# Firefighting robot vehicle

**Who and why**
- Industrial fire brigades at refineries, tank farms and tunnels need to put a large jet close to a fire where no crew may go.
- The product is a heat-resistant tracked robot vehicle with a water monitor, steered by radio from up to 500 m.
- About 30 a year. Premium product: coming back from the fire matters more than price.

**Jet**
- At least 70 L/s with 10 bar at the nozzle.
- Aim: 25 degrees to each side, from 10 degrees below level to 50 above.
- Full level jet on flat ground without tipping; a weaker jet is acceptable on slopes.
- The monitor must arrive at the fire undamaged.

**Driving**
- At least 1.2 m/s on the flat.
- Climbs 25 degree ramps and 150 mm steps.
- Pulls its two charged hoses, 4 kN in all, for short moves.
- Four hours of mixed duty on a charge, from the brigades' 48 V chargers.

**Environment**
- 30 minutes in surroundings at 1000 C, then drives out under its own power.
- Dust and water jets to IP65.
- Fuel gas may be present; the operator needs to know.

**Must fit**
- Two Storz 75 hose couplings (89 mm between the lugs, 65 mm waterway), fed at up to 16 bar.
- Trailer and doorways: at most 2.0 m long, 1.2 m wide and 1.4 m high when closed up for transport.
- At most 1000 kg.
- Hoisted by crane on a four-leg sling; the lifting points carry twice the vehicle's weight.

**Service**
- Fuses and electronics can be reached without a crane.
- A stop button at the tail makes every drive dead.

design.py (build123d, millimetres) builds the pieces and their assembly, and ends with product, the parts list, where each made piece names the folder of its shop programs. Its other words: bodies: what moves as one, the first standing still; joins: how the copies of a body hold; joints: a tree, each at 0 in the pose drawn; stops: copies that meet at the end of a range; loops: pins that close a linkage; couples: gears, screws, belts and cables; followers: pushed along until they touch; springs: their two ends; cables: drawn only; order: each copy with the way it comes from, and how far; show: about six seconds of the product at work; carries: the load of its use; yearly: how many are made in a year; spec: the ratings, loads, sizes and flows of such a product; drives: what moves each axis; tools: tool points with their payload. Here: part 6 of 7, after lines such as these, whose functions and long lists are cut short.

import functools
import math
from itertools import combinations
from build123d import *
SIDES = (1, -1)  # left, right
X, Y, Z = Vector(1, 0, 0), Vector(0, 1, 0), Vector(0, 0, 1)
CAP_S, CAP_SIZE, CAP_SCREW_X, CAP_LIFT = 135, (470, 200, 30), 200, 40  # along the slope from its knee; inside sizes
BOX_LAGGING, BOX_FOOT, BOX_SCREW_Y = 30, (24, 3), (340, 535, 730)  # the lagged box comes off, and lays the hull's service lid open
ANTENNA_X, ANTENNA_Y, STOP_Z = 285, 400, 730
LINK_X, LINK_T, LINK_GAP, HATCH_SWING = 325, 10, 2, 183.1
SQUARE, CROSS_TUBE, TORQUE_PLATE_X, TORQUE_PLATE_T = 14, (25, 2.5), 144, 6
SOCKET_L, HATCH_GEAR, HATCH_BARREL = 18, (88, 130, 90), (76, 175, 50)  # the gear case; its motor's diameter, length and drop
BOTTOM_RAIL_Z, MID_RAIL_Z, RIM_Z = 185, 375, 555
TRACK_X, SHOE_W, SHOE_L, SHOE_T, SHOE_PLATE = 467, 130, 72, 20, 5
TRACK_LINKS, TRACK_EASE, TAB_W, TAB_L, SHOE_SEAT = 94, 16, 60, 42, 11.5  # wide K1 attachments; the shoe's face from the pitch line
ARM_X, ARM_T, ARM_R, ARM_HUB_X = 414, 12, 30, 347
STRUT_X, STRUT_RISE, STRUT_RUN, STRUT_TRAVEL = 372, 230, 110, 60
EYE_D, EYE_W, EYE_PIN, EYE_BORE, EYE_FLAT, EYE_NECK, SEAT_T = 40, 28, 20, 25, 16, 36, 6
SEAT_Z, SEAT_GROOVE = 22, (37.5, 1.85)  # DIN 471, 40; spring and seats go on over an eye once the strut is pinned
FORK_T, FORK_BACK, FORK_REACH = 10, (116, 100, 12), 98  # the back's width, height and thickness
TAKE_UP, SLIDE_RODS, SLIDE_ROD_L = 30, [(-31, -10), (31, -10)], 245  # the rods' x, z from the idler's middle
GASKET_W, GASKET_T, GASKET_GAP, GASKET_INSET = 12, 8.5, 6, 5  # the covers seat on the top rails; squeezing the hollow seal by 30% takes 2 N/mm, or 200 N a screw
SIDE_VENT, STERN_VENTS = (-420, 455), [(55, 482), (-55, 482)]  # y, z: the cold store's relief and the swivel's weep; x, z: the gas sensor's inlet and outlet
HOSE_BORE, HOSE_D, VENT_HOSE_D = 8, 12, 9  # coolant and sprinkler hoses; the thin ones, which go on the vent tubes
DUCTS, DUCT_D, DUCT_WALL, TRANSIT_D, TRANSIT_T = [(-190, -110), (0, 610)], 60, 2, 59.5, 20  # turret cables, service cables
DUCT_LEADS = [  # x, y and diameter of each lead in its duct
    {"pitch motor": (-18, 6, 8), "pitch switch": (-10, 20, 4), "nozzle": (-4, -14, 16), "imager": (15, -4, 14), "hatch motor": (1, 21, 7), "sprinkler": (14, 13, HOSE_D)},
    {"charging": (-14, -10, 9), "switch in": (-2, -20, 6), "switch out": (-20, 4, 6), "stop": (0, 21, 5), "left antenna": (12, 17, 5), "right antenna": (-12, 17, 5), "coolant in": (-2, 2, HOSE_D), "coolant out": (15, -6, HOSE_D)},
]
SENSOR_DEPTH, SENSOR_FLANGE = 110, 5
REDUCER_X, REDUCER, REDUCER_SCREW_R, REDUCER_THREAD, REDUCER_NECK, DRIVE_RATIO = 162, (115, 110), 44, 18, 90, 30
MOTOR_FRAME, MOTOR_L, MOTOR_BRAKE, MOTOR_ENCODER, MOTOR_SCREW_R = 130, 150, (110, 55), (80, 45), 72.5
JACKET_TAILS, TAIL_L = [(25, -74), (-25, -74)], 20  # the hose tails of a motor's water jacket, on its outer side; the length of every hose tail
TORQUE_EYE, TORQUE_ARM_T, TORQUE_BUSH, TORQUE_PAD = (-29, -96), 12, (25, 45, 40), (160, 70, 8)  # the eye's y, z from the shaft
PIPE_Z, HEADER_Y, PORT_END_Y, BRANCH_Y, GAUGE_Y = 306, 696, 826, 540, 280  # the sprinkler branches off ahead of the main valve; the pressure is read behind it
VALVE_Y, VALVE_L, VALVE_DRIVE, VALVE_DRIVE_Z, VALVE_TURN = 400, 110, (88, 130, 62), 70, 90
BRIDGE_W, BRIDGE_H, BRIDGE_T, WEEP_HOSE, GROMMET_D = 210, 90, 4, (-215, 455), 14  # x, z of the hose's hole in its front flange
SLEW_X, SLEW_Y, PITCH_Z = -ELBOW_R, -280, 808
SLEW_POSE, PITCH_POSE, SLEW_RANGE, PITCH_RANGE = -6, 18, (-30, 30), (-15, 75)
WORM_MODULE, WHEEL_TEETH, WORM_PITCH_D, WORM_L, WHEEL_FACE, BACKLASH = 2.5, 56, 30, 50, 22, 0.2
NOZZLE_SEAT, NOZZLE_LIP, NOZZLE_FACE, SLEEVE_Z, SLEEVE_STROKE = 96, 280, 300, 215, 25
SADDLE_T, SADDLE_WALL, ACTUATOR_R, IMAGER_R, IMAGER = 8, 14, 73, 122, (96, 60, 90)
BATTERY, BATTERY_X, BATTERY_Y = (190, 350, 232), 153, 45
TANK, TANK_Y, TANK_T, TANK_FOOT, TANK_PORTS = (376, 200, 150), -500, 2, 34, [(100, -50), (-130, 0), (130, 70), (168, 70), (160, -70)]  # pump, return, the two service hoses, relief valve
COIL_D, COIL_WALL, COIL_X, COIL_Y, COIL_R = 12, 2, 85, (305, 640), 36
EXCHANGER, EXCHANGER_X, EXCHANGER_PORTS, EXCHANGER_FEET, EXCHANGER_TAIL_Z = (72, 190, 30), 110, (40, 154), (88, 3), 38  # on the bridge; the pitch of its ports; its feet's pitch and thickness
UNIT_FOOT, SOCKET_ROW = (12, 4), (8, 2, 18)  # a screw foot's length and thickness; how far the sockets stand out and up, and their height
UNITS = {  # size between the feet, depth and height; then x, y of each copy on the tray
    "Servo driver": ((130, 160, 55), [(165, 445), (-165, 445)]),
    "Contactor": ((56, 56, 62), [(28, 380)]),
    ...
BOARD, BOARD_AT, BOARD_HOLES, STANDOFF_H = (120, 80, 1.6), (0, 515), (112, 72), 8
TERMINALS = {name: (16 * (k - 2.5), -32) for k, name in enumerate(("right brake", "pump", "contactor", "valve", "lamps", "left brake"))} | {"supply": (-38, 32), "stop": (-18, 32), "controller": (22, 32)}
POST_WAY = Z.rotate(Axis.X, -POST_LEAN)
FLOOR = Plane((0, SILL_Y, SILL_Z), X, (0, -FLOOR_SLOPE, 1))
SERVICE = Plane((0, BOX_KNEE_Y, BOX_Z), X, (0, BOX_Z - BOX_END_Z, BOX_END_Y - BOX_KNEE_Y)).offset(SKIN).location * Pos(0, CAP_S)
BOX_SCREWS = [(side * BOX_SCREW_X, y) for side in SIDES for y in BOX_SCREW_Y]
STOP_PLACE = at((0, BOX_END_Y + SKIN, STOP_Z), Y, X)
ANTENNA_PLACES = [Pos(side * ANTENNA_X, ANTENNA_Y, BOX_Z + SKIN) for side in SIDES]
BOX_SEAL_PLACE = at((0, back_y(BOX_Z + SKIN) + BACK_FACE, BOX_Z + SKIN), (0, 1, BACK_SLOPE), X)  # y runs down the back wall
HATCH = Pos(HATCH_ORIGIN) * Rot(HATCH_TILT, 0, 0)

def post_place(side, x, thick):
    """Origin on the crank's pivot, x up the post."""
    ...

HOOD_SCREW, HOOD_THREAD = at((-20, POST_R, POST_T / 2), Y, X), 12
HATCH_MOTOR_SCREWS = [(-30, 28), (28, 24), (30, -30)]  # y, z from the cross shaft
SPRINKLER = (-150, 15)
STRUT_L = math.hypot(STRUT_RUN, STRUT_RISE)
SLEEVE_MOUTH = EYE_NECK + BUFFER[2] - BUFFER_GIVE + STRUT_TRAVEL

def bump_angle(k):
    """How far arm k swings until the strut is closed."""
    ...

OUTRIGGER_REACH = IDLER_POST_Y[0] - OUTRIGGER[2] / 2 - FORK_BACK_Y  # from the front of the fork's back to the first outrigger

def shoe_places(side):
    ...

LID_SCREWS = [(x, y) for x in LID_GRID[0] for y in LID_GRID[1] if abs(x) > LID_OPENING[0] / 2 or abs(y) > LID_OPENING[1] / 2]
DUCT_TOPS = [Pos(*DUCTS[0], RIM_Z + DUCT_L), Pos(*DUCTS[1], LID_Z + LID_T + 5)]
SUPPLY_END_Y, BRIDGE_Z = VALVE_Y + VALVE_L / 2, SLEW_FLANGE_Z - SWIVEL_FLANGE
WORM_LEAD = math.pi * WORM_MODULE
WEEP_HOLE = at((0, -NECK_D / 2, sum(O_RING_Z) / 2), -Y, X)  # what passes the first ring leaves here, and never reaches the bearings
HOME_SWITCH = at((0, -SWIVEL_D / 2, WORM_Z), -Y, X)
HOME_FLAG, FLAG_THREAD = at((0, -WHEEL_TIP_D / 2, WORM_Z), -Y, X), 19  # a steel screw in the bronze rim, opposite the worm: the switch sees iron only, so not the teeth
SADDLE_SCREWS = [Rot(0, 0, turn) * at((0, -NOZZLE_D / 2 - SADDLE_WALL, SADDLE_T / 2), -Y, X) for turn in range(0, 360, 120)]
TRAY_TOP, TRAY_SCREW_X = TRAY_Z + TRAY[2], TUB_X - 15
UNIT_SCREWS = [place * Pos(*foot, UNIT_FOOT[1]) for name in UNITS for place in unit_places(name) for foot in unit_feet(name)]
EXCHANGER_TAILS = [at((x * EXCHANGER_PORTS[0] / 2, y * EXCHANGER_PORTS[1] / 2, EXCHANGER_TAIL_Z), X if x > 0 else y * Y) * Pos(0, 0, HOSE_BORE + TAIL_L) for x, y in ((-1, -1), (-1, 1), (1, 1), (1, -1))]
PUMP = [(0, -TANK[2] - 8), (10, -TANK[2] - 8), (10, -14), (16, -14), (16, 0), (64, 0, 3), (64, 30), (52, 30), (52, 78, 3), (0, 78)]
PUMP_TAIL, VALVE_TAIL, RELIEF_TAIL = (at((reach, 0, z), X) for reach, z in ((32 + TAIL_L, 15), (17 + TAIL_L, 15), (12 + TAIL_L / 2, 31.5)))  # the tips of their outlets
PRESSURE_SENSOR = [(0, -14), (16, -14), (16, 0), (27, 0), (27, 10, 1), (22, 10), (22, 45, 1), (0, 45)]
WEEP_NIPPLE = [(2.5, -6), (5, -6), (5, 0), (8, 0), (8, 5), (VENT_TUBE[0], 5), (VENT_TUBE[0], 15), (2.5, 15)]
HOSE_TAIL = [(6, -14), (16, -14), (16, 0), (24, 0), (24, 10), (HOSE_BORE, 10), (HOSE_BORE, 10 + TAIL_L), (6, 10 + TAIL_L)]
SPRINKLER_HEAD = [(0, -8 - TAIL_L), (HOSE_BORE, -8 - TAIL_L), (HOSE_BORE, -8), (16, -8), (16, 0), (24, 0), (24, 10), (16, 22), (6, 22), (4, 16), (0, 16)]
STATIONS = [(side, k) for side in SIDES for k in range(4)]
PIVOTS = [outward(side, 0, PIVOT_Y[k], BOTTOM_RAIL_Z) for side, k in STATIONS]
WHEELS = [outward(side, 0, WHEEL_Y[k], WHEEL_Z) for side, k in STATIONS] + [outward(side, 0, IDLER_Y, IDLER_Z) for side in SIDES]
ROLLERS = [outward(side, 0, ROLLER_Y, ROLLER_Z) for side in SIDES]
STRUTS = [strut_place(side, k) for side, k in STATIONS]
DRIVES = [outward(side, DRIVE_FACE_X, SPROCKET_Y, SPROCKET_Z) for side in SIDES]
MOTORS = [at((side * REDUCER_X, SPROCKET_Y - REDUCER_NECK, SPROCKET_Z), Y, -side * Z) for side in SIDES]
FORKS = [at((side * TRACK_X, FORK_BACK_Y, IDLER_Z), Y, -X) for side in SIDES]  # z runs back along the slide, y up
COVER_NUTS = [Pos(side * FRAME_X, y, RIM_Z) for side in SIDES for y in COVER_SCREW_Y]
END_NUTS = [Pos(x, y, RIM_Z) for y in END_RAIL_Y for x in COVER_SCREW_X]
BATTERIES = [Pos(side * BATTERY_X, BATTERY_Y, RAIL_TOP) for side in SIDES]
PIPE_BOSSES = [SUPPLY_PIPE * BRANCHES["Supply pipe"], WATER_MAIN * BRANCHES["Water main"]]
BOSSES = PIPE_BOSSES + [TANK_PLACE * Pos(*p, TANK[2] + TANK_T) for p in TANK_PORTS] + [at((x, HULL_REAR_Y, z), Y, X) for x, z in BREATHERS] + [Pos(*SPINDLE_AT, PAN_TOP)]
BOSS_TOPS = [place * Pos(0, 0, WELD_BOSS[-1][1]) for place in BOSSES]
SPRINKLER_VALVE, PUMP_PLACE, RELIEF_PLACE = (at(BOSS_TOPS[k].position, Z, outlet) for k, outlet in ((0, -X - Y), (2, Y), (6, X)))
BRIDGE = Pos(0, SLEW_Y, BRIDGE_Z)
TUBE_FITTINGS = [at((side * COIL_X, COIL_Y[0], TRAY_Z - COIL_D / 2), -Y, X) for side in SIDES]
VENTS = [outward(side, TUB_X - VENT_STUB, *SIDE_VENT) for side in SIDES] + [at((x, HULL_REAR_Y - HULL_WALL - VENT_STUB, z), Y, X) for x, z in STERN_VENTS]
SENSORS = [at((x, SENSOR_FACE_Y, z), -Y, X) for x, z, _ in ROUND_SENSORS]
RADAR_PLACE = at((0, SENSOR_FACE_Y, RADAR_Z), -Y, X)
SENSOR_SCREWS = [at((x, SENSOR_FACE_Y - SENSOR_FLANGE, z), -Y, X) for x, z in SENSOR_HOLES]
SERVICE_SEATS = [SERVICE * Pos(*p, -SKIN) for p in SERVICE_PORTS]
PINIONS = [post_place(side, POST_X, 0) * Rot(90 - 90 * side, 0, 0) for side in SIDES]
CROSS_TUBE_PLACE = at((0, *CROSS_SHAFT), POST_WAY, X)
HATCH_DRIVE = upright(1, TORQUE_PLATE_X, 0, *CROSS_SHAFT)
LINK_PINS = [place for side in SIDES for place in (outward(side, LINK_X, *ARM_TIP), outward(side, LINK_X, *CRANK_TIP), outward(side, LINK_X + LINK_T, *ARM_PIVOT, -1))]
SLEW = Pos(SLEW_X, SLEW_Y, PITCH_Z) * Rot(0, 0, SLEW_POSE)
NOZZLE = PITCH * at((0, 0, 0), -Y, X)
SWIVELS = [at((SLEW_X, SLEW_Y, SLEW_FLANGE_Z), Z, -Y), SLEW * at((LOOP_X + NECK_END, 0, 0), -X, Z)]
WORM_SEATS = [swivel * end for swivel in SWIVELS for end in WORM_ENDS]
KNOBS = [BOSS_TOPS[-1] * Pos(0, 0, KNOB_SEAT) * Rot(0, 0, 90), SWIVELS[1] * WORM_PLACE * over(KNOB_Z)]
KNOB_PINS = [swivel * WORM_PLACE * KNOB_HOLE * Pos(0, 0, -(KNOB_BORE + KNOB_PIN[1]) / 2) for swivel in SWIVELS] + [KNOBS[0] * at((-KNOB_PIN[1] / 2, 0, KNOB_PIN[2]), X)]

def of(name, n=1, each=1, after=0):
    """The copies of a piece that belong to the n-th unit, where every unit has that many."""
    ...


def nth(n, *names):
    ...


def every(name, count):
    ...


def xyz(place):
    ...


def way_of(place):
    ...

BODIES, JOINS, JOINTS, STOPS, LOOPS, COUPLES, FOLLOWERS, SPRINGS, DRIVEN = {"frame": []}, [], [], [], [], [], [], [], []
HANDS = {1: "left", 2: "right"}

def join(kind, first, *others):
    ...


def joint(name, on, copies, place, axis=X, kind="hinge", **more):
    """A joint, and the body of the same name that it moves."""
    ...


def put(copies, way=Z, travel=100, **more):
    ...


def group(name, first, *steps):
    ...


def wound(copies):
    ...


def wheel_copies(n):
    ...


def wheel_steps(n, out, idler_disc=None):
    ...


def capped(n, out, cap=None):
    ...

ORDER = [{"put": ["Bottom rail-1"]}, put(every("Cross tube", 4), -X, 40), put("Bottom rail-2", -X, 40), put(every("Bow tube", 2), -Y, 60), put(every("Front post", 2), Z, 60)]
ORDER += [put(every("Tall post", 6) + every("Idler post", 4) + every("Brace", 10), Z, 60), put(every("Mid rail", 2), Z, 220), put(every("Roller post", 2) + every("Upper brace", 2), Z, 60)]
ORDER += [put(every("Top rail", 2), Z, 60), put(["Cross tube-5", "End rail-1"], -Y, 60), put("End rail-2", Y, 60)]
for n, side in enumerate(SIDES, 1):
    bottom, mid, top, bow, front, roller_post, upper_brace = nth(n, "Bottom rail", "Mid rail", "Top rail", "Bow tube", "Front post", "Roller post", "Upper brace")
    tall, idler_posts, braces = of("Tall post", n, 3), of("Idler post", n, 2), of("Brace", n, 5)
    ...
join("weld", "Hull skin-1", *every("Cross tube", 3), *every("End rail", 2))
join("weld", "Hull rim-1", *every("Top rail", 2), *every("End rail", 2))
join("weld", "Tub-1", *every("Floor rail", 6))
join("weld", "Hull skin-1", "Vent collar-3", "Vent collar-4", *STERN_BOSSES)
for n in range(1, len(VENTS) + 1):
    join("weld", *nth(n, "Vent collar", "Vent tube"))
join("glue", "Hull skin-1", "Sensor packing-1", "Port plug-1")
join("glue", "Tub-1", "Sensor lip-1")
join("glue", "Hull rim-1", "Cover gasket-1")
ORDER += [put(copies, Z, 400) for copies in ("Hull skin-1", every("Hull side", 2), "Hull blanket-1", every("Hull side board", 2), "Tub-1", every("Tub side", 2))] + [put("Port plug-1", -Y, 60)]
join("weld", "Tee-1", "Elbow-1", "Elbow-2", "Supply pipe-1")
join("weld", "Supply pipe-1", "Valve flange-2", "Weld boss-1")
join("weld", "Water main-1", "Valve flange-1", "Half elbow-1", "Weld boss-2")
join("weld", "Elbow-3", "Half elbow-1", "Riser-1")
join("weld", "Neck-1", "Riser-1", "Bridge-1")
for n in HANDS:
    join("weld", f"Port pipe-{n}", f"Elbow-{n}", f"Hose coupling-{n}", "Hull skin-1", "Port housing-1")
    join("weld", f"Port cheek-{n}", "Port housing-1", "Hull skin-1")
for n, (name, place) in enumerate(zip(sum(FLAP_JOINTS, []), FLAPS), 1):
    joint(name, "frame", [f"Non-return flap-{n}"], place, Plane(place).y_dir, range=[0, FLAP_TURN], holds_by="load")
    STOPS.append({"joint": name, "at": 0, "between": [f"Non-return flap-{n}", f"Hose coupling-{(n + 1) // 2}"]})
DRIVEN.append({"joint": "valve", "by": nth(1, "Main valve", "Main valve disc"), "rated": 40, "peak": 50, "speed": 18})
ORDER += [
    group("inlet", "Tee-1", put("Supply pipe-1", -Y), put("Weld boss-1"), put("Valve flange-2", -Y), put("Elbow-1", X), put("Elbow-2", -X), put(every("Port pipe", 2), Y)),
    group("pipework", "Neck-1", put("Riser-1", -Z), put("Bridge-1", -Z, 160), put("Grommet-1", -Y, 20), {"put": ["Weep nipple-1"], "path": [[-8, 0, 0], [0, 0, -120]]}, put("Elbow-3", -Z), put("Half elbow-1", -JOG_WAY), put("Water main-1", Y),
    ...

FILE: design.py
# Each housing flange is bedded in liquid gasket, which isn't listed
for n, side in enumerate(SIDES, 1):
    out, hand, keys, cap = side * X, HANDS[n], of("Drive key", n, 2), 12 + n
    outer, inner = of("Drive bearing outer", n, 2), of("Drive bearing inner", n, 2)
    housing, shaft, gland, motor = nth(n, "Bearing housing", "Drive shaft", "Gland", "Track motor")
    join("weld", housing, f"Housing flange-{n}")
    join("press", housing, f"Shaft seal-{n}")
    join("glue", shaft, f"Shaft insulation-{n}")
    join("press", gland, f"Graphite packing-{n}")
    join("press", shaft, *inner)
    join("snap", shaft, f"Reducer circlip-{n}")
    join("press", f"Torque arm-{n}", f"Torque bush-{n}")
    join("weld", f"Sprocket hub-{n}", f"Sprocket-{n}")
    turning = [*nth(n, "Drive shaft", "Shaft insulation", "Sprocket hub", "Sprocket", "Sprocket cover", "Reducer output", "Reducer key", "Reducer circlip"), *inner, *keys, *of("Sprocket cover screw", n, 4), *nth(cap, "Axle cap", "Axle screw")]
    joint(f"{hand} track", "frame", turning, DRIVES[n - 1])
    joint(f"{hand} motor", "frame", nth(n, "Track motor rotor", "Reducer input"), MOTORS[n - 1], Y)
    COUPLES.append({"follows": f"{hand} motor", "drive": f"{hand} track", "ratio": side * DRIVE_RATIO, "between": nth(n, "Reducer input", "Reducer output"), "unit": True})
    DRIVEN.append({"joint": f"{hand} track", "by": nth(n, "Track motor", "Track motor rotor"), "rated": 270, "peak": 600, "speed": 600, "brake": True})
    ORDER += [
        group(f"{hand} gear motor", nth(n, "Reducer", "Reducer output", "Reducer input"), put(nth(n, "Track motor", "Track motor rotor", "Track motor brake", "Track motor encoder"), -Y, 60), put(of("Track motor screw", n, 4), -Y, 260),
              put(f"Torque arm-{n}", out, 30), put(of("Reducer screw", n, 4), out, 40), put(f"Torque bush-{n}", out, 50)),
        {"put": [f"@{hand} gear motor"], "path": [xyz(-out * (TORQUE_BUSH[2] + 2)), [0, 0, 330]]},
        group(f"{hand} shaft", shaft, put(f"Shaft insulation-{n}", out, 240), put([outer[0], inner[0]], -out, 170), put(f"Bearing spacer-{n}", out, 240), put([outer[1], inner[1]], out, 120)),
        group(f"{hand} gland", gland, put(f"Graphite packing-{n}", -out, 30)),
        group(f"{hand} cartridge", housing, put(f"Housing flange-{n}", out), put(f"Shaft seal-{n}", -out, 30), put(f"@{hand} shaft", out, 320), put(f"@{hand} gland", out), put(of("Gland screw", n, 4), out), put([keys[0], f"Reducer key-{n}"], Y, 60), put(keys[1], -Y, 60)),
        put(f"@{hand} cartridge", out, 360), put(of("Flange screw", n, 4), out, 180), {"put": [f"Reducer circlip-{n}"], "path": [xyz(-out * 20), [0, 0, 240]]},
    ]

# ---- Battery, cold store and electronics
# At rated load the drives give off 1.5 kW. The coolant takes it to the exchanger, where the sprinkler's water carries it off with the coolant 10 K warmer
# than that water. With no hose coupled the cold store takes 1.5 MJ, and the controller then eases the drives by the motors' thermistors.
TANK_BOSSES = of("Weld boss", 1, len(TANK_PORTS), len(PIPE_BOSSES))
join("weld", "Tank lid-1", "Tank trough-1", *TANK_BOSSES)
join("weld", "Tray-1", "Cooling tube-1")
join("crimp", "Cooling tube-1", *every("Tube fitting", 2))
ORDER += [
    put(["Sprinkler valve-1", "Pressure sensor-1", "Heat exchanger-1"], Z, 220), put(every("Exchanger screw", 2)), put(every("Battery", 2), Z, 330), put(every("Battery screw", 8), Z, 330),
    group("cold store", "Tank trough-1", put("Tank lid-1", Z, 200), put(TANK_BOSSES), put(every("Hose tail", 2) + ["Relief valve-1"]), put(["Coolant pump-1", "Dip tube-1"], Z, 180)),
    put("@cold store", Z, 330), put(every("Tank screw", 4), Z, 330),
    group("electronics", "Tray-1", put("Cooling tube-1", -Z, 30), put(every("Tube fitting", 2), -Y, 30), put([copy for name in UNITS for copy in every(name, len(UNITS[name][1]))] + every("Standoff", 4)), put("Power board-1"), put(every("Unit screw", len(UNIT_SCREWS)) + every("Board screw", 4))),
    put("@electronics", Z, 150), put(every("Tray screw", 4), Z, 130),
    group("sensors", "Sensor plate-1", put(["Camera-1", "Radar-1", *every("Lamp", 2)], -Y, 130), put(every("Sensor screw", len(SENSOR_SCREWS)), -Y, 30)),
    put("@sensors", -Y, 140), put(every("Sensor plate screw", 6), -Y, 30),
]


# ---- Monitor. Each neck is bored, and each spigot ground, once its next pieces are welded on.
# End plate and gear motors are bedded in liquid gasket, which isn't listed
WORM_SCREWS = [every("Worm screw", 8), of("Worm screw", 3, 4) + every("End plate screw", 4)]


def swivel_copies(n):
    """What stands with the case, what turns with the spigot, and what turns with the worm."""
    case = nth(n, "Neck", "Gear case", "Swivel cap", "Gear motor", "Home switch") + of("Tie screw", n, 4) + of("Tie seal", n, 4) + of("Swivel bearing outer", n, 2) + of("Worm bearing outer", n, 2) + WORM_SCREWS[n - 1]
    spigot = nth(n, "Spigot", "Worm wheel", "Home flag", "Swivel key", "Swivel circlip", "Wiper ring") + of("O-ring", n, 2) + of("Swivel bearing inner", n, 2)
    return case, spigot, nth(n, "Worm", "Gear motor shaft", "Handwheel pin") + of("Worm bearing inner", n, 2)


def spigot_steps(n):
    """The cap, the bearings and the wheel go onto the welded spigot from its tip."""
    down, outer, inner = -way_of(SWIVELS[n - 1]), of("Swivel bearing outer", n, 2), of("Swivel bearing inner", n, 2)
    join("glue", f"Neck-{n}", outer[0])
    join("glue", f"Swivel cap-{n}", outer[1])
    join("snap", f"Spigot-{n}", f"Swivel circlip-{n}")
    return [
        put(f"Wiper ring-{n}", down, 110), put(f"Swivel cap-{n}", down, 120), put([outer[1], inner[1]], down, 110), put(f"Swivel key-{n}", Plane(SWIVELS[n - 1]).x_dir, 60),
        put(f"Worm wheel-{n}", down), put(f"Home flag-{n}", way_of(SWIVELS[n - 1] * HOME_FLAG), 30), put([outer[0], inner[0]], down, 60), put(f"Swivel circlip-{n}", down, 40), *[put(o_ring, down, 30) for o_ring in of("O-ring", n, 2)],
    ]


def worm_steps(n):
    up, ends, screws = way_of(SWIVELS[n - 1]), WORM_SEATS[2 * n - 2:2 * n], WORM_SCREWS[n - 1]
    motor, knob = map(way_of, ends)
    bearings = [list(pair) for pair in zip(of("Worm bearing outer", n, 2), of("Worm bearing inner", n, 2))]
    join("press", f"Worm-{n}", f"Handwheel pin-{n}", *of("Worm bearing inner", n, 2))
    pin = put(f"Handwheel pin-{n}", way_of(KNOB_PINS[n - 1]), 25)
    by_hand = [pin, put(nth(1, "Bevel gearbox", "Bevel gearbox input", "Bevel gearbox output"), knob, 30), put(screws[4:], knob, 110)] if n == 1 else [group("end plate", "End plate-1", put("Worm seal-1", knob, 20)), put("@end plate", knob, 30), put(screws[4:], knob, 30), put("Handwheel-2", knob, 20), pin]
    return [
        put(of("Tie seal", n, 4), up, 20), put(of("Tie screw", n, 4), up, 100), put(f"Worm-{n}", motor, 190, lead=WORM_LEAD, at=xyz(ends[0])), put(bearings[0], motor, 30), put(bearings[1], knob, 50),
        put(nth(n, "Gear motor", "Gear motor shaft"), motor, 20), put(screws[:4], motor, 180), *by_hand,
    ]


def case_steps(n):
    return group(f"gear case {n}", f"Gear case-{n}", put(f"Home switch-{n}", way_of(SWIVELS[n - 1] * HOME_SWITCH), 30))


JET, PITCH_WAY = way_of(NOZZLE), way_of(SWIVELS[1])
_, slew_spigot, slew_worm = swivel_copies(1)
pitch_case, pitch_spigot, pitch_worm = swivel_copies(2)
nozzle = nth(1, "Nozzle flange", "Nozzle body", "Barrel ring", "Head ring", "Spider", "Stem", "Baffle", "Saddle", "Imager", "Sleeve actuator") + every("Saddle screw", 3) + every("Imager screw", 2) + ["Elbow-7", "O-ring-5"]
slew_worm, pitch_worm = slew_worm + ["Bevel gearbox input-1"], pitch_worm + ["Handwheel-2"]
# Above 55 degrees of pitch a jet would meet the brow and the open hatch, so the main valve opens only below that.
joint("slew", "frame", slew_spigot + pitch_case + ["Slew dog-1", "End plate-1", "Worm seal-1", "Elbow-4", "Loop pipe-1", "Elbow-5", "Elbow-6"], SLEW, Z, range=[a - SLEW_POSE for a in SLEW_RANGE])
joint("pitch", "slew", pitch_spigot + nozzle + ["Pitch dog-1"], SLEW, PITCH_WAY, range=[a - PITCH_POSE for a in PITCH_RANGE])
joint("spray", "pitch", nth(1, "Nozzle sleeve", "Nozzle band", "Fog ring", "Sleeve actuator rod"), NOZZLE * Pos(0, 0, SLEEVE_Z), JET, "slide", range=[0, SLEEVE_STROKE])
STOPS += [{"joint": "spray", "at": 0, "between": ["Nozzle sleeve-1", "Saddle-1"]}, {"joint": "spray", "at": SLEEVE_STROKE, "between": ["Nozzle sleeve-1", "Nozzle body-1"]}]
STOPS += [{"joint": "slew", "at": end - SLEW_POSE, "between": ["Slew dog-1", head]} for end, head in zip(SLEW_RANGE, of("Tie screw", 1, 4)[2:])]
STOPS += [{"joint": "pitch", "at": end - PITCH_POSE, "between": ["Pitch dog-1", head]} for end, head in zip(PITCH_RANGE, of("Tie screw", 2, 4)[:2])]
for n, (name, on, copies, speed) in enumerate((("slew", "frame", slew_worm, 24), ("pitch", "slew", pitch_worm, 10)), 1):
    joint(f"{name} worm", on, copies, WORM_SEATS[2 * n - 2], way_of(WORM_SEATS[2 * n - 2]))
    COUPLES.append({"follows": f"{name} worm", "drive": name, "ratio": WHEEL_TEETH, "between": nth(n, "Worm", "Worm wheel")})
    DRIVEN.append({"joint": name, "by": nth(n, "Gear motor", "Gear motor shaft"), "rated": 110, "peak": 200, "speed": speed})
# The slew worm lies in the sealed hull, so a bevel gearbox and a sealed spindle bring its handwheel up into the bay.
joint("slew handwheel", "frame", ["Bevel gearbox output-1", "Feed-through spindle-1", "Handwheel-1", "Handwheel pin-3"], KNOBS[0], Z)
COUPLES.append({"follows": "slew handwheel", "drive": "slew worm", "ratio": 1, "between": nth(1, "Bevel gearbox output", "Bevel gearbox input"), "unit": True})
DRIVEN.append({"joint": "spray", "by": nth(1, "Sleeve actuator", "Sleeve actuator rod"), "rated": 500, "peak": 700, "speed": 8})
join("weld", "Elbow-4", "Spigot-1", "Loop pipe-1")
join("weld", "Elbow-5", "Loop pipe-1", "Elbow-6")
join("weld", "Elbow-6", "Neck-2")
join("weld", "Spigot-1", "Slew dog-1")
join("weld", "Spigot-2", "Pitch dog-1")
join("weld", "Elbow-7", "Spigot-2", "Nozzle flange-1")
join("press", "End plate-1", "Worm seal-1")
join("press", "Nozzle sleeve-1", "Nozzle band-1", "Fog ring-1")
ORDER += [
    group("pitch neck", "Neck-2", put("Elbow-6", -PITCH_WAY)),
    group("loop", "Spigot-1", put("Slew dog-1", Z, 20), put("Elbow-4"), put("Loop pipe-1", -PITCH_WAY), put("Elbow-5", -PITCH_WAY), put("@pitch neck"), *spigot_steps(1)),
    case_steps(1), put("@gear case 1"), put("@loop", Z, 130), *worm_steps(1),
    group("jet elbow", "Spigot-2", put("Pitch dog-1", PITCH_WAY, 20), put("Elbow-7", PITCH_WAY), put("Nozzle flange-1", JET), put("O-ring-5", JET, 40), *spigot_steps(2)),
    case_steps(2), put("@gear case 2", PITCH_WAY, 60), put("@jet elbow", PITCH_WAY, 130), *worm_steps(2),
    group("sleeve", "Nozzle sleeve-1", put("Nozzle band-1", -JET, 60)),
    group("stem", "Spider-1", put("Stem-1", JET, 30)),
    group("nozzle", "Nozzle body-1", wound(["Barrel ring-1", "Head ring-1"]), put("@sleeve", -JET, 220), put("Fog ring-1", JET, 40), put("@stem", -JET, 200), put("Baffle-1", JET, 50), put("Saddle-1", -JET, 130),
          put(nth(1, "Sleeve actuator", "Sleeve actuator rod"), -JET, 70), put("Imager-1", -JET, 60), put(every("Imager screw", 2), JET, 30)),
    put("@nozzle", JET, 50), *[put(f"Saddle screw-{k}", way_of(NOZZLE * place), 30) for k, place in enumerate(SADDLE_SCREWS, 1)],
]

# ---- The two top covers slide in from the ends and meet round the monitor. Their gaskets stay on them when they are drawn off again.
for name, way, gasket in zip(("Front", "Rear"), (-Y, Y), every("Seam gasket", 2)):
    plate, board, pan = nth(1, f"{name} cover plate", f"{name} cover board", f"{name} cover pan")
    fittings = ["Cable duct-1", "Lid frame-1", f"Weld boss-{len(BOSSES)}"] if name == "Rear" else []
    join("weld", pan, plate, *fittings)
    join("glue", board, plate, gasket)
    ORDER += [group(f"{name} cover", plate, put(board), put(pan), *([put(fittings)] if fittings else []), put(gasket, -way, 110)), {"put": [f"@{name} cover"], "path": [xyz(Z * (GASKET_T - GASKET_GAP + 1)), xyz(way * (1100 if fittings else 520))]}]
join("weld", "Cable duct-1", "Rear cover plate-1")
join("press", "Cable duct-1", "Turret transit-1")
join("press", "Feed-through spindle-1", "Handwheel pin-3")
join("glue", "Front cover pan-1", "Sill seal-1")
ORDER += [put(every("Cover screw", len(COVER_NUTS + END_NUTS)), Z, 60), put("Turret transit-1", Z, 40), put("Sill seal-1", Z, 20)]
ORDER += [put(nth(1, "Feed-through", "Feed-through spindle")), put("Handwheel-1", Z, 30), put("Handwheel pin-3", Y, 30)]

# ---- Suspension
for n, (side, k) in enumerate(STATIONS, 1):
    track = SIDES.index(side) + 1
    out, name, up = side * X, f"{HANDS[track]} {k + 1}", way_of(STRUTS[n - 1])
    arm, hub, axle, foot_pin, rod, sleeve, buffer = nth(n, "Swing arm", "Arm hub", "Wheel axle", "Strut foot pin", "Strut rod", "Strut sleeve", "Buffer")
    spring = f"Rear spring-{track}" if k == 3 else of("Spring", track, 3)[k]
    bushes, seats, seat_clips = of("Pivot bush", n, 2), of("Spring seat", n, 2), of("Seat circlip", n, 2)
    guide, pin = nth(n, "Guide bush", "Rebound pin")
    eyes, clips = zip(nth(n, "Eye bush", "Strut circlip"), nth(n + 8, "Eye bush", "Strut circlip"))
    join("press", sleeve, eyes[0], guide, pin)
    join("press", rod, eyes[1], buffer)
    join("weld", arm, hub, axle, foot_pin)
    join("press", hub, *bushes)
    join("snap", rod, seat_clips[0])
    join("snap", sleeve, seat_clips[1])
    join("snap", f"Strut head pin-{n}", clips[0])
    join("snap", foot_pin, clips[1])
    joint(f"arm {name}", "frame", [arm, hub, axle, foot_pin, clips[1], *bushes, *nth(n, "Axle cap", "Axle screw")], PIVOTS[n - 1] * Pos(0, 0, ARM_X), range=[0, bump_angle(k)])
    joint(f"wheel {name}", f"arm {name}", wheel_copies(n), WHEELS[n - 1] * Pos(0, 0, TRACK_X))
    joint(f"strut {name}", "frame", [sleeve, guide, pin, seats[1], seat_clips[1], eyes[0]], STRUTS[n - 1] * Pos(0, 0, STRUT_L))
    joint(f"rod {name}", f"strut {name}", [rod, buffer, seats[0], seat_clips[0], eyes[1]], STRUTS[n - 1] * Pos(0, 0, SLEEVE_MOUTH), up, "slide", range=[0, STRUT_TRAVEL])
    COUPLES.append({"follows": f"wheel {name}", "drive": f"{HANDS[track]} track", "between": [f"Wheel rim-{2 * n}", f"Sprocket-{track}"], "belt": f"Track chain-{track}"})
    LOOPS.append({"between": [f"rod {name}", f"arm {name}"], "at": xyz(STRUTS[n - 1]), "axis": xyz(X)})
    STOPS += [{"joint": f"arm {name}", "at": end, "between": [rod, pin]} for end in (0, bump_angle(k))]
    SPRINGS.append({"copy": spring, "from": [f"rod {name}", xyz(STRUTS[n - 1] * Pos(0, 0, SEAT_Z + SEAT_T))], "to": [f"strut {name}", xyz(STRUTS[n - 1] * Pos(0, 0, STRUT_L - SEAT_Z - SEAT_T))]})
    ORDER += [
        group(f"sleeve {name}", sleeve, put(guide, -up, 60)),
        group(f"strut {name}", rod, put(buffer, up, 150), put(f"@sleeve {name}", up), put(pin, out, 40), put(seats[0], -up, 50), put(seat_clips[0], -up, 50), put(spring, up, 260), put(seats[1], up, 50), put(seat_clips[1], up, 50), put(list(eyes), out, 50)),
        put(f"@strut {name}", out, 60), put(clips[0], out, 40),
        group(f"arm {name}", arm, put(hub, -out, 30), put(axle, out, 30), put(foot_pin, -out, 30), put(bushes[0], -out, 40), put(bushes[1], out, 40)),
        put(f"@arm {name}", out, 120), put(clips[1], -out, 10), *capped(14 + n, out, f"Pivot cap-{n}"),
        wheel_steps(n, out), put(f"@wheel {n}", out), *capped(n, out),
    ]

# ---- Idlers, sprockets, carrier rollers and tracks. A track is screwed together on the bench, drawn round the wheels and closed at its connecting link.
for n, side in enumerate(SIDES, 1):
    out, hand, legs, nuts = side * X, HANDS[n], nth(n, "Fork leg", "Outer fork leg"), of("Tension nut", n, 4)
    rods, springs, outriggers, slide_bushes = of("Slide rod", n, 2), of("Recoil spring", n, 2), of("Outrigger", n, 2), of("Slide bush", n, 4)
    back, stud, roller, chain = nth(n, "Fork back", "Tension stud", "Carrier roller", "Track chain")
    shoes, screws, bushes = of("Track shoe", n, TRACK_LINKS // 2), of("Shoe screw", n, TRACK_LINKS), of("Bush", 10 + n, 2)
    shoe_ways = [way_of(place) for place in shoe_places(side)]
    join("weld", back, *legs, *rods, stud)
    join("press", outriggers[0], *slide_bushes[:2])
    join("press", outriggers[1], *slide_bushes[2:])
    join("press", roller, *bushes)
    joint(f"{hand} take-up", "frame", [back, *legs, *rods, stud, *nuts, f"Idler axle-{n}", *nth(8 + n, "Axle cap", "Axle screw")], FORKS[n - 1] * Pos(*SLIDE_RODS[0], OUTRIGGER_REACH), -Y, "slide", range=[0, TAKE_UP])
    STOPS += [{"joint": f"{hand} take-up", "at": end, "between": [nut, outriggers[0]]} for end, nut in zip((0, TAKE_UP), nuts[1:])]
    SPRINGS += [{"copy": spring, "from": [f"{hand} take-up", xyz(FORKS[n - 1] * Pos(*p, FORK_BACK[2]))], "to": ["frame", xyz(FORKS[n - 1] * Pos(*p, OUTRIGGER_REACH))]} for spring, p in zip(springs, SLIDE_RODS)]
    FOLLOWERS.append({"joint": f"{hand} take-up", "between": [f"Wheel rim-{2 * (8 + n)}", chain], "toward": 1})  # the springs push the idler forward as far as the track lets it go
    joint(f"{hand} idler", f"{hand} take-up", wheel_copies(8 + n) + nth(n, "Idler disc"), WHEELS[7 + n] * Pos(0, 0, TRACK_X))
    joint(f"{hand} roller", "frame", [roller, *bushes], ROLLERS[n - 1] * Pos(0, 0, TRACK_X))
    COUPLES.append({"follows": f"{hand} idler", "drive": f"{hand} track", "between": nth(n, "Idler disc", "Sprocket"), "belt": chain})
    COUPLES.append({"follows": f"{hand} roller", "drive": f"{hand} track", "between": [roller, f"Sprocket-{n}"], "belt": chain})
    ORDER += [
        wheel_steps(8 + n, out, f"Idler disc-{n}"),
        group(f"{hand} fork", back, put(legs, -Y, 40), put([*rods, stud], Y, 30), put(nuts[0], Y, 130), put(nuts[1], Y, 130), put(springs, Y, 250), put(f"@wheel {8 + n}", -Y, 130), put(f"Idler axle-{n}", -out, 120), *capped(8 + n, out)),
        put(slide_bushes[:2], -Y, 30), put(slide_bushes[2:], Y, 20), put(f"@{hand} fork", -Y, 170), *[{"put": [nut], "path": [[0, run_on, 0], [0, 0, 40]]} for nut, run_on in zip(nuts[2:], (38, 23))],
        group(f"{hand} sprocket", f"Sprocket hub-{n}", put(f"Sprocket-{n}", out, 50)),
        put(f"@{hand} sprocket", out), *capped(12 + n, out), put(f"Sprocket cover-{n}", out, 60), put(of("Sprocket cover screw", n, 4), out, 70),
        group(f"{hand} roller", roller, put(bushes[0], -out, 40), put(bushes[1], out, 40)), put(f"@{hand} roller", out), *capped(10 + n, out),
        group(f"{hand} track", chain, *[put(shoe, way, 30) for shoe, way in zip(shoes, shoe_ways)], *[{"put": screws[2 * k:2 * k + 2], "path": [xyz(-way * 40), xyz(out * SHOE_W)]} for k, way in enumerate(shoe_ways)]),
        wound([f"@{hand} track"]),
    ]

# ---- The shell is welded and painted by itself, takes the hatch drive, and is lowered over the monitor
SHELL_STEPS = [put("Roof blanket-1"), put("Roof-1"), put("Wall seal-1", -Z, 30), put(every("Hatch post", 2), POST_WAY, 220), put("Torque plate-1", -Z)]
for n, side in enumerate(SIDES, 1):
    out, hand = side * X, HANDS[n].title()
    skirt, cheek, wall, pod = nth(1, f"{hand} skirt", f"{hand} cheek", f"{hand} turret side", f"{hand} pod")
    ledge, lining, pillar, pod_front, pod_back = nth(n, "Ledge", "Lining", "Pillar", "Pod front", "Pod back")
    lugs, beams, studs = nth(n, "Front lug", "Rear lug"), of("Lug beam", n, 2), of("Shell stud", n, 3)
    join("weld", ledge, skirt, wall, lining, *lugs, *beams, *studs, *of("Drain tube", n, 2))
    JOINS += [[lug, beam, "weld"] for lug, beam in zip(lugs, beams)]
    join("glue", ledge, f"Ledge felt-{n}")
    join("weld", skirt, cheek, pod, pod_front, "Nose top-1", "Deck-1", "Tail-1")
    join("weld", wall, pillar, pod, pod_front, pod_back, "Roof-1", "Deck-1")
    join("weld", lining, pillar, "Roof-1", "Ceiling-1", *nth(n, "Floor strip", "Arm boss", "Hatch stop"))
    join("weld", pod, pod_front, pod_back)
    join("weld", "Nose top-1", cheek, f"Front lug-{n}")
    join("weld", "Deck-1", f"Rear lug-{n}", *of("Deck nut", n, len(BOX_SCREW_Y)))
    join("weld", f"Hatch post-{n}", "Roof-1", "Ceiling-1", f"Post boss-{n}")
    join("glue", cheek, f"Marker-{n}")
    join("glue", lining, f"Turret board-{n}", f"Outer notch seal-{n}")
    SHELL_STEPS += [put(lining, out), put(nth(n, "Floor strip", "Arm boss", "Post boss", "Hatch stop"), -out, 40), put(f"Turret board-{n}", out), put(wall, out), put(pillar, -Y), put(ledge, -Z), put(beams, out, 220), put(studs + of("Drain tube", n, 2), -Z, 60), put(skirt, out)]
join("weld", "Left cheek-1", "Right cheek-1")
join("weld", "Deck-1", "Roof-1", "Tail-1")
join("weld", "Ceiling-1", "Torque plate-1")
join("glue", "Roof blanket-1", "Ceiling-1", "Wall seal-1", *every("Inner notch seal", 2))
join("glue", "Roof-1", "Box seal-1")
SHELL_STEPS += [put("Nose top-1", -Y, 200), put("Left cheek-1", -Y), put("Right cheek-1", -Y), put("Deck-1", Y, 700), put("Tail-1", Y), put(every("Front lug", 2) + every("Rear lug", 2), Z, 140)]
SHELL_STEPS += [put("Left pod-1", X), put("Right pod-1", -X), put(every("Pod front", 2), Z - Y), put(every("Pod back", 2), Z + Y), put(every("Deck nut", len(BOX_SCREWS)), Z, 30)]
SHELL_STEPS += [put(every("Marker", 2), -Y, 40), put("Ledge felt-1", -X, 60), put("Ledge felt-2", X, 60), put(every("Inner notch seal", 2), -Y), put(every("Outer notch seal", 2), -Y), put("Box seal-1", way_of(BOX_SEAL_PLACE), 20)]
join("weld", "Cross shaft-1", *every("Shaft socket", 2))
SHELL_STEPS += [
    group("cross shaft", "Cross shaft-1", put("Shaft socket-1", X, 30), put("Shaft socket-2", -X, 30)),
    group("hatch drive", nth(1, "Hatch motor", "Hatch motor output"), put("@cross shaft", -X, 540)),
    {"put": ["@hatch drive"], "path": [[0, -10, -10], [0, -100, -200]]}, put(every("Hatch motor screw", len(HATCH_MOTOR_SCREWS)) + ["Sprinkler head-1"], -X, 40),
]
for n, side in enumerate(SIDES, 1):
    out, bushes, clips = side * X, [f"Post bush-{n}", f"Post bush-{n + 2}"], [f"Pinion circlip-{n}", f"Pinion circlip-{n + 2}"]
    pinions, hood = nth(n, "Upper pinion", "Lower pinion"), f"{HANDS[n].title()} hood-1"
    join("weld", hood, f"Hood cheek-{n}")
    join("press", f"Hatch post-{n}", *bushes)
    join("press", f"Post boss-{n}", f"Post bush-{n + 4}")
    join("snap", pinions[0], clips[0])
    join("snap", pinions[1], clips[1])
    SHELL_STEPS += [put(f"Post bush-{n + 4}", -out, 30), put(bushes[0], out, 140), {"put": [bushes[1]], "path": [xyz(out * 20), [0, -100, -400]]}, put(pinions[0], out, 170), {"put": [pinions[1]], "path": [xyz(out * 38), [0, -100, -400]]}, put(clips[0], -out, 20), {"put": [clips[1]], "path": [xyz(POST_WAY.cross(-out) * 25), [0, -100, -400]]}, wound([f"Hatch chain-{n}"])]
    SHELL_STEPS += [group(f"{HANDS[n]} hood", hood, put(f"Hood cheek-{n}", out, 20)), put(f"@{HANDS[n]} hood", out, 60), put(f"Hood screw-{n}", way_of(post_place(side, 0, 0) * HOOD_SCREW), 30)]
ORDER += [group("shell", "Ceiling-1", *SHELL_STEPS), put("@shell", Z, 800), put(every("Shell washer", 6), -Z, 40), put(every("Shell nut", 6), -Z, 40)]
ORDER += [{"put": ["Bay floor-1"], "path": [[0, 0, 8], [0, -480, 0]]}, put(every("Floor screw", 4), FLOOR.z_dir, 30)]

# ---- Rear box. The harness is plugged in through the open hull, the lid goes on over it, and the leads, which each have a loop
# of slack, are plugged into the box before it is set down. Six screws and the lid lay the fuses, drivers and plugs open again.
join("weld", "Service lid-1", "Cable duct-2")
join("press", "Cable duct-2", "Service transit-1")
join("weld", "Box top-1", "Service panel-1", *every("Box side", 2))
join("glue", "Box blanket-1", *every("Box board", 2))
for n in HANDS:
    join("weld", f"Box side-{n}", f"Box foot-{n}")
    join("glue", f"Box side-{n}", f"Box board-{n}")
ORDER += [
    group("lid", "Service lid-1", put("Cable duct-2", -Z, 30)), put("Lid gasket-1", Z, 120), put("@lid", Z, 160), put(every("Lid screw", len(LID_SCREWS)), Z, 120), put("Service transit-1", Z, 120),
    group("box", "Box top-1", put("Box side-1", X), put("Box side-2", -X), put(every("Box foot", 2), -Z, 30), put("Service panel-1", -Z, 200), put(every("Box board", 2), -Z, 230), put("Box blanket-1", -Z, 230),
          put(["Charging socket-1", "Main switch-1", *every("Coolant coupling", 2)], way_of(SERVICE), 60), put("Stop button-1", Y, 60), put("Stop button nut-1", -Y, 60), put(every("Antenna", 2), Z, 40), put(every("Antenna nut", 2), -Z, 60)),
    put("@box", Z, 130), put(every("Box screw", len(BOX_SCREWS)), Z, 140),
]
join("weld", "Service cap-1", "Cap handle-1", *every("Cap sleeve", 2))
join("glue", "Service cap-1", "Cap board-1")

# Two thumb screws hold the cap down; when they are out it is lifted off by its handle.
UNSCREWED = {f"{hand} thumb screw": 360 * (CAP_LIFT + 2) for hand in HANDS.values()}
for n, (name, side) in enumerate(zip(UNSCREWED, SIDES), 1):
    joint(name, "frame", [f"Thumb screw-{n}"], SERVICE * Pos(side * CAP_SCREW_X, 0), way_of(SERVICE), "screw", pitch=1, range=[0, UNSCREWED[name]], comes_out=True)
joint("cap", "frame", nth(1, "Service cap", "Cap board", "Cap handle") + every("Cap sleeve", 2), SERVICE, way_of(SERVICE), "slide", range=[0, CAP_LIFT], comes_out=True, after=UNSCREWED, holds_by="hand")
STOPS.append({"joint": "cap", "at": 0, "between": ["Service cap-1", "Box top-1"]})
ORDER += [group("service cap", "Service cap-1", put(every("Cap sleeve", 2), -way_of(SERVICE), 40), put("Cap handle-1", way_of(SERVICE), 20), put("Cap board-1", -way_of(SERVICE), 40)), put("@service cap", way_of(SERVICE), 50), put(every("Thumb screw", 2), way_of(SERVICE), 50)]

# ---- Hatch: a crank and a long arm on each side; one motor turns both cranks through the cross shaft and two chains.
# It takes 108 N m at most. The controller shuts it only with the monitor straight ahead and lowered.
HATCH_UP = way_of(HATCH)
ropes, channels = every("Rope seal", 2) + nth(1, "Brow seal", "Heel seal"), every("Side rope channel", 2) + every("Cross rope channel", 2)
hatch = nth(1, "Hatch skin", "Hatch liner", "Hatch board", "Left hatch cheek", "Right hatch cheek") + ropes + channels + [copy for n in HANDS for copy in nth(n, "Lug base", "Arm lug", "Crank lug") + of("Link screw", n, 3)[:2]]
join("weld", "Hatch skin-1", "Hatch liner-1", "Left hatch cheek-1", "Right hatch cheek-1", *every("Crank lug", 2))
join("weld", "Hatch liner-1", "Left hatch cheek-1", "Right hatch cheek-1", *every("Lug base", 2), *channels)
for channel, rope in zip(channels, ropes):
    join("glue", channel, rope)
for n, side in enumerate(SIDES, 1):
    out, hand, bushes, screws = side * X, HANDS[n], of("Link bush", n, 3), of("Link screw", n, 3)
    arm, crank = nth(n, "Hatch arm", "Crank")
    join("weld", f"Lug base-{n}", f"Arm lug-{n}")
    join("press", arm, bushes[0], bushes[2])
    join("press", crank, bushes[1])
    swing = {"range": [0, HATCH_SWING], "after": {"slew": -SLEW_POSE, "pitch": PITCH_RANGE[0] - PITCH_POSE}} if side > 0 else {}
    joint("hatch" if side > 0 else "right crank", "frame", [crank, bushes[1], *nth(n, "Upper pinion", "Pinion circlip", "Crank washer", "Crank screw")], PINIONS[n - 1], **swing)
    joint(f"{hand} hatch arm", "frame", [arm, bushes[0], bushes[2]], LINK_PINS[3 * n - 1])
    LOOPS.append({"between": [f"{hand} hatch arm", "door"], "at": xyz(LINK_PINS[3 * n - 3]), "axis": xyz(X)})
    ORDER += [
        group(f"{hand} hatch arm", arm, put(bushes[0], -out, 20), put(bushes[2], out, 20)), put(f"@{hand} hatch arm", -Y, 300), put(screws[2], -out, 40),
        group(f"{hand} crank", crank, put(bushes[1], -out, 20)), put(f"@{hand} crank", out, 30), put(f"Crank washer-{n}", out, 20), put(f"Crank screw-{n}", out, 30),
    ]
joint("door", "hatch", hatch, LINK_PINS[1])
joint("cross shaft", "frame", ["Cross shaft-1", "Hatch motor output-1", *every("Shaft socket", 2), *every("Lower pinion", 2), "Pinion circlip-3", "Pinion circlip-4"], CROSS_TUBE_PLACE)
COUPLES.append({"follows": "cross shaft", "drive": "hatch", "between": ["Lower pinion-1", "Upper pinion-1"], "belt": "Hatch chain-1"})
COUPLES.append({"follows": "right crank", "drive": "cross shaft", "between": ["Upper pinion-2", "Lower pinion-2"], "belt": "Hatch chain-2"})
LOOPS.append({"between": ["right crank", "door"], "at": xyz(LINK_PINS[4]), "axis": xyz(X)})
DRIVEN.append({"joint": "hatch", "by": nth(1, "Hatch motor", "Hatch motor output"), "rated": 135, "peak": 170, "speed": 24})  # at the cranks, after the bushes' friction
ORDER += [
    group("door", "Hatch liner-1", put("Hatch board-1", HATCH_UP), put("Hatch skin-1", HATCH_UP), put("Left hatch cheek-1", X, 30), put("Right hatch cheek-1", -X, 30), put(every("Lug base", 2), -HATCH_UP, 30), put(every("Arm lug", 2), -HATCH_UP, 30), put(every("Crank lug", 2), Y, 30), *[put(pair, -HATCH_UP, 30) for pair in (channels[:2], channels[2:], ropes[:2], ropes[2:])]),
    put("@door", HATCH_UP), *[put(of("Link screw", n, 3)[:2], side * X, 30) for n, side in enumerate(SIDES, 1)],
]


# ---- Cables and hoses
def run(d, corners, body="frame", frame=Pos()):
    """Stations along straight legs, with a bend of a good three diameters at each corner."""
    corners = [(frame * (p if isinstance(p, Location) else Pos(p))).position for p in corners]
    legs = [(b - a).normalized() for a, b in zip(corners, corners[1:])]
    stations = [(corners[0], legs[0])]
    for corner, before, after in zip(corners[1:], legs, legs[1:]):
        back = 3.3 * d * math.tan(math.radians(before.get_angle(after) / 2))
        stations += [(corner - before * back, before), (corner + after * back, after)]
    return [[body, xyz(point), xyz(way)] for point, way in stations + [(corners[-1], legs[-1])]]


def cable(d, finish, *corners, moving=(), sleeve=0):
    """moving: the stretches on the monitor's bodies, which come before the fixed one; they bend as wide as their sleeve needs."""
    return {"d": d, "finish": f"{finish} rubber", "through": [station for stretch in moving for station in run(sleeve or d, *stretch)] + (run(d, corners) if corners else [])}


def hose(*corners, d=HOSE_D, finish="blue"):
    return cable(d, finish, *corners)


def socket(name, end, across, n=0):
    """The face of the socket row at a unit's front (end = -1) or rear."""
    (_, depth, high), (x, y) = UNITS[name][0], UNITS[name][1][n]
    return Vector(x + across, y + end * (depth / 2 + SOCKET_ROW[0]), TRAY_TOP + high + SOCKET_ROW[1] - SOCKET_ROW[2] / 2)


def plug(name, end, across, n=0):
    """The top of that row."""
    return socket(name, end, across, n) + Vector(0, -end * SOCKET_ROW[0], SOCKET_ROW[2] / 2)


def terminal(name):
    return Vector(*BOARD_AT, TRAY_TOP + STANDOFF_H + BOARD[2]) + Vector(TERMINALS[name])


def level(point, z):
    return Vector(point.X, point.Y, z)


def arch(a, b, z=RIM_Z - 12):
    return [a, level(a, z), level(b, z), b]


def duct_way(n, lead, low, high):
    return [Vector(DUCTS[n]) + Vector(*DUCT_LEADS[n][lead][:2], z) for z in (high, low)]


def pole(n, end):
    """The outer face of a battery's pole plug."""
    return (BATTERIES[n] * Pos(0, end * (BATTERY[1] / 2 - 20), BATTERY[2] + 12)).position


def service_way(k, lead, low, loop, z):
    """From a fitting in the box, forward round a loop of slack, and down through the lid."""
    tail, (top, foot) = (SERVICE_SEATS[k] * Pos(0, 0, -40)).position, duct_way(1, lead, low, z)
    return [tail, level(tail, z), Vector(loop, 400, z), Vector(top.X, 400, z), top, foot]


def to_unit(end, z):
    return [level(end, z), end]


TOP_LANE, MID_LANE, LOW_LANE = RIM_Z - 7, RIM_Z - 16, RIM_Z - 27  # heights of the ways under the top covers
FIRE_SLEEVE, FIRE_SLEEVE_D = "#a8382a", 24
# The nozzle lead crosses the pitch joint sideways, in a free bow over the gear case, and follows the loop to the slew axis. The imager's
# lead hangs free from its back to the duct, inboard of the pitch motor. Both are longer than the widest span that their joints make.
NOZZLE_LEADS = [([(48, 100, 150), (86, 80, 166)], "pitch", NOZZLE), ([(272, -58, 88), (250, -75, -125), (-90, -75, -110), (-48, 62, -90)], "slew", SLEW)]
IMAGER_LEAD = [([(35, 135, 77), (50, 175, 10)], "pitch", NOZZLE)]
SLEEVED = {"nozzle": (NOZZLE_LEADS, 620), "imager": (IMAGER_LEAD, 650)}  # and the height at which each leaves its duct's line
MOTOR_ENDS = [seat * Pos(0, 0, 168) for seat in WORM_SEATS[::2]]
SWITCH_ENDS = [swivel * HOME_SWITCH * Pos(0, 0, 20) for swivel in SWIVELS]
TAILS = [(place * Pos(0, 0, HOSE_TAIL[-1][1])).position for place in BOSS_TOPS[3:6]]  # the loop's return, coolant in, coolant out
VALVE_FOOT, PUMP_FOOT, GAUGE_TOP = SPRINKLER_VALVE.position, PUMP_PLACE.position, (BOSS_TOPS[1] * Pos(0, 0, PRESSURE_SENSOR[-1][1])).position
VALVE_OUT, PUMP_OUT, RELIEF_OUT = SPRINKLER_VALVE * VALVE_TAIL, PUMP_PLACE * PUMP_TAIL, RELIEF_PLACE * RELIEF_TAIL
HOT_IN, HOT_OUT, COLD_IN, COLD_OUT = ((BRIDGE * Pos(EXCHANGER_X, 0) * tip).position for tip in EXCHANGER_TAILS)
(LEFT_HIGH, LEFT_LOW), (RIGHT_HIGH, RIGHT_LOW) = (sorted(((motor * Pos(*p, -MOTOR_L - TAIL_L)).position for p in JACKET_TAILS), key=lambda p: -p.Z) for motor in MOTORS)
VENT_ENDS, WEEP_END = [place.position for place in VENTS], (SWIVELS[0] * WEEP_HOLE * Pos(0, 0, WEEP_NIPPLE[-1][1])).position
VALVE_SOCKET = Vector(-20, VALVE_Y - VALVE_DRIVE[1] / 2, PIPE_Z + VALVE_DRIVE_Z + VALVE_DRIVE[2] / 2)
HOSE_LANE, UNDER_TRAY_X, HOSE_CROSS_Y = BRIDGE_Z + 14, 62, 232  # over the bridge and the batteries; between the main valve and the motors; between the motors and the batteries
TUBE_ENDS = [(place * Pos(0, 0, HOSE_TAIL[-1][1])).position for place in TUBE_FITTINGS]
SENSOR_BACKS = [(place * Pos(0, 0, -SENSOR_DEPTH)).position for place in (*SENSORS, RADAR_PLACE)]
SPRINKLER_TAIL = (HATCH_DRIVE * Pos(*SPRINKLER, -SPRINKLER_HEAD[0][1])).position
HATCH_MOTOR_END = (HATCH_DRIVE * Pos(-HATCH_GEAR[0] / 2 - HATCH_BARREL[1] + 25, -HATCH_BARREL[2] - HATCH_BARREL[0] / 2, TORQUE_PLATE_T + HATCH_GEAR[2] / 2)).position
BACK_WALL_WAY = [Vector(0, -60, 1030), Vector(0, 60, 985), Vector(0, 200, 640)]  # down the bay's back wall

# 48 V: two LiFePO4 batteries in series, 250 A fuse, contactor, 35 mm2 cores. Each track motor takes 75 A (200 A peak) from its servo driver,
#   through three 16 mm2 cores; the driver also reads its encoder. The charging socket lies at the fuse box (40 A), and so does the main
#   switch (20 A), which feeds the converter; both return by the box's minus bar.
# 48 V 30 A from the fuse box, through the axis contactor: the axis driver, which gives 24 V and 20 A a channel (slew and pitch 7 A each, 12.7 A
#   at the peak, with their encoders and home switches; the hatch 10 A with its end switches; main valve 1.7 A; nozzle sleeve 0.5 A).
# 24 V 20 A from the converter, for control alone: the power board (7.5 A fuse: pump, sprinkler valve, lamps, both contactor coils and both brakes,
#   4.9 A; and the controller, which feeds and reads the tilt and pressure sensors).
# 12 V 5 A from the converter: radio and gas sensor, and through the controller the camera, the radar and the imager.
# The stop button opens the power board's relay: both contactors drop out, so every drive is dead; the spring brakes close, the worms hold,
#   and the main valve's spring shuts off the jet. Radio and cooling stay on.
# Hoses are braided, 8 x 12 for 16 bar or 6 x 9, and clipped on their tails; the clips and the cable ties aren't listed
# Outside the hull every cable and hose runs in a fire sleeve, which only the two thickest show
CABLES = [
    cable(11, "red", *[pole(n, -1) + Vector(-SIDES[n] * x, y, z) for n in (0, 1) for x, y, z in ((15, 15, 0), (40, 15, 0), (85, 55, 16))[::SIDES[n]]]),
    cable(11, "red", pole(1, 1), pole(1, 1) + Y * 30, socket("Main fuse", -1, 0) - Y * 30, socket("Main fuse", -1, 0)),
    cable(11, "red", socket("Main fuse", 1, 0), socket("Main fuse", 1, 0) + Y * 40, socket("Contactor", 1, 0) + Y * 40, socket("Contactor", 1, 0)),
    cable(8, "black", pole(0, 1) + Z * 8, pole(0, 1) + Vector(0, 35, 8), socket("Main fuse", -1, 12) - Y * 45, socket("Main fuse", -1, 12)),
    cable(6, "black", *arch(plug("Main fuse", -1, -10), plug("Converter", -1, 10), LOW_LANE)),
    cable(6, "black", *arch(plug("Converter", -1, 41), terminal("supply"), LOW_LANE)),
    cable(7, "black", *arch(plug("Main fuse", 1, 12), plug("Axis contactor", -1, -8), LOW_LANE)),
    cable(7, "black", *arch(plug("Axis contactor", 1, -8), plug("Axis driver", -1, 30), LOW_LANE)),
    cable(4, "black", *arch(terminal("contactor"), plug("Axis contactor", -1, 10), LOW_LANE - 10)),
    cable(5, "black", VALVE_SOCKET, VALVE_SOCKET - Y * 25, level(VALVE_SOCKET - Y * 25, TOP_LANE), *to_unit(plug("Axis driver", -1, -29), TOP_LANE)),
    cable(7, "grey", *arch(plug("Controller", -1, -45), terminal("controller"), LOW_LANE)),
    cable(4, "black", *arch(terminal("contactor"), plug("Contactor", 1, -12), MID_LANE)),
    cable(5, "grey", *arch(plug("Controller", 1, -45), plug("Axis driver", -1, 44), LOW_LANE)),
    cable(5, "grey", *arch(plug("Controller", 1, 0), plug("Radio", -1, 30), LOW_LANE)),
    cable(4, "grey", *arch(plug("Controller", 1, -30), plug("Gas sensor", -1, 12), LOW_LANE - 10)),
    cable(4, "grey", *arch(plug("Controller", 1, -15), plug("Tilt sensor", 1, 0), LOW_LANE)),
    cable(4, "grey", *arch(GAUGE_TOP, plug("Controller", -1, 20), MID_LANE)),
    cable(4, "black", *arch(plug("Converter", 1, 45), plug("Gas sensor", -1, -12), LOW_LANE - 10)),
    cable(4, "black", *arch(plug("Converter", 1, 30), plug("Radio", -1, -40), MID_LANE)),
    cable(5, "black", *arch(plug("Converter", -1, 30), plug("Controller", -1, -30), MID_LANE)),
    # through the service duct
    cable(9, "orange", *service_way(0, "charging", MID_LANE, -190, 655), *to_unit(plug("Main fuse", 1, -6), MID_LANE)),
    cable(6, "black", *service_way(1, "switch in", TOP_LANE - 5, -120, 672), *to_unit(plug("Main fuse", -1, 6), TOP_LANE - 5)),
    cable(6, "black", *service_way(1, "switch out", MID_LANE, -120, 684), *to_unit(plug("Converter", 1, 10), MID_LANE)),
    cable(5, "yellow", STOP_PLACE * Pos(0, 0, -47), (0, 680, STOP_Z), (-220, 680, 690), (-220, 631, 640), *duct_way(1, "stop", MID_LANE, 640), *to_unit(terminal("stop"), MID_LANE)),
    *[cable(5, "black", place * Pos(0, 0, -18), place * Pos(0, 0, -120), (side * ANTENNA_X, 600, 660), *duct_way(1, f"{hand} antenna", MID_LANE, 650), *to_unit(plug("Radio", 1, side * 20), MID_LANE)) for side, hand, place in zip(SIDES, HANDS.values(), ANTENNA_PLACES)],
    *[hose(*service_way(k, lead, MID_LANE, loop, z), (x, 430, MID_LANE), (x, 150, MID_LANE), (tail.X, -20, MID_LANE), level(tail, MID_LANE), tail)
      for k, lead, loop, z, x, tail in ((2, "coolant in", 130, 700, -25, TAILS[1]), (3, "coolant out", 190, 665, 25, TAILS[2]))],
    # coolant: pump, exchanger, cold plate, both motors, and back to the store, which is filled to four fifths and blows off overboard
    hose(PUMP_OUT, PUMP_OUT * Pos(0, 0, 20), HOT_IN - Y * 25, HOT_IN),
    hose(HOT_OUT, HOT_OUT + Y * 20, (45, -60, HOSE_LANE), *[(x, y, TUBE_ENDS[0].Z) for x, y in ((45, 60), (45, 215), (COIL_X, 260))], TUBE_ENDS[0]),
    hose(TUBE_ENDS[1], *[(p.X, HOSE_CROSS_Y, p.Z) for p in (TUBE_ENDS[1], RIGHT_HIGH)], RIGHT_HIGH),
    hose(RIGHT_LOW, *[(p.X, HOSE_CROSS_Y + 10, p.Z) for p in (RIGHT_LOW, Vector(0, 0, PIPE_Z + 60), LEFT_LOW)], LEFT_LOW),
    hose(LEFT_HIGH, (LEFT_HIGH.X, HOSE_CROSS_Y, LEFT_HIGH.Z), (-45, HOSE_CROSS_Y, 420), (-45, 60, 446), *[(-x, y, HOSE_LANE) for x, y in ((45, -40), (90, -160), (215, -160), (215, -400))], (-215, TAILS[0].Y, MID_LANE), level(TAILS[0], MID_LANE), TAILS[0]),
    hose(RELIEF_OUT, RELIEF_OUT * Pos(0, 0, 31), (RELIEF_OUT.position.X + 31, *SIDE_VENT), VENT_ENDS[0], d=VENT_HOSE_D),
    cable(5, "black", *arch(terminal("pump"), PUMP_FOOT + Z * PUMP[-1][1], TOP_LANE)[:2], (70, 200, TOP_LANE), *to_unit(PUMP_FOOT + Z * PUMP[-1][1], TOP_LANE)),
    cable(4, "black", *arch(terminal("valve"), Vector(UNDER_TRAY_X, 310, VALVE_FOOT.Z + 48), LOW_LANE), VALVE_FOOT + Vector(UNDER_TRAY_X, 0, 48), VALVE_FOOT + Vector(20, 0, 48)),
    # the slew swivel's weep goes overboard; the gas sensor draws outside air through the stern, and gives it back
    hose(WEEP_END, (WEEP_HOSE[0], SLEW_Y, WEEP_HOSE[1]), (WEEP_HOSE[0], *SIDE_VENT), VENT_ENDS[1], d=VENT_HOSE_D, finish="white"),
    *[hose((side * UNITS["Gas sensor"][0][0] / 2, y, end.Z), (end.X, y, end.Z), end, d=VENT_HOSE_D, finish="white") for side, end in zip(SIDES, VENT_ENDS[2:]) for _, y in UNITS["Gas sensor"][1]],
    # front sensors and lamps
    *[cable(5, "grey", start, level(start, TOP_LANE), (x, 300, TOP_LANE), (x, -590, TOP_LANE), end + Y * 40, end)
      for start, x, end in ((plug("Controller", -1, 30), 215, SENSOR_BACKS[0]), (plug("Controller", -1, 42), 225, SENSOR_BACKS[3]), (terminal("lamps"), 235, SENSOR_BACKS[1]), (terminal("lamps"), -245, SENSOR_BACKS[2]))],
    # monitor
    cable(8, "black", MOTOR_ENDS[0], MOTOR_ENDS[0] * Pos(0, 0, 45), (65, -568, LOW_LANE), (65, 250, LOW_LANE), (-75, 320, TOP_LANE - 3), *to_unit(plug("Axis driver", -1, 15), TOP_LANE - 3)),
    cable(4, "black", SWITCH_ENDS[0], SWITCH_ENDS[0] * Pos(0, 0, 16), (-249, -200, MID_LANE), (-235, 600, MID_LANE), *to_unit(plug("Axis driver", 1, -40), MID_LANE)),
    cable(8, "black", *duct_way(0, "pitch motor", MID_LANE, 660), *to_unit(plug("Axis driver", -1, -42), MID_LANE),
          moving=[([(132, 85, 243), (132, 85, 280), (132, 160, 280), (132, 160, -40), (0, 58, -75), (-48, 62, -60)], "slew", SLEW)]),
    cable(4, "black", *duct_way(0, "pitch switch", TOP_LANE, 660), *to_unit(plug("Axis driver", 1, -25), TOP_LANE),
          moving=[([(132, -113, 0), (132, -140, 0), (195, -110, -60), (195, 0, -85), (195, 130, -85), (60, 140, -85), (0, 55, -65), (-40, 62, -50)], "slew", SLEW)]),
    cable(16, FIRE_SLEEVE, *duct_way(0, "nozzle", LOW_LANE, SLEEVED["nozzle"][1]), (-160, 560, LOW_LANE), plug("Axis driver", -1, -15) + Vector(0, -32, 32), plug("Axis driver", -1, -15), moving=NOZZLE_LEADS, sleeve=FIRE_SLEEVE_D),
    cable(14, FIRE_SLEEVE, *duct_way(0, "imager", LOW_LANE, SLEEVED["imager"][1]), (100, 500, LOW_LANE + 10), plug("Controller", -1, 10) + Vector(0, -25, 32), plug("Controller", -1, 10), moving=IMAGER_LEAD, sleeve=FIRE_SLEEVE_D),
    *[cable(FIRE_SLEEVE_D, FIRE_SLEEVE, *duct_way(0, lead, DUCT_TOPS[0].position.Z + 2, high), moving=leads) for lead, (leads, high) in SLEEVED.items()],  # the sleeves over those two, where they face the fire
    cable(4, "white", moving=[([(30, 140, 77), (30, 175, 45), (0, 110, 0), (-ACTUATOR_R, 30, 30), (-ACTUATOR_R, 0, 40), (-ACTUATOR_R, 0, 67)], "pitch", NOZZLE)]),
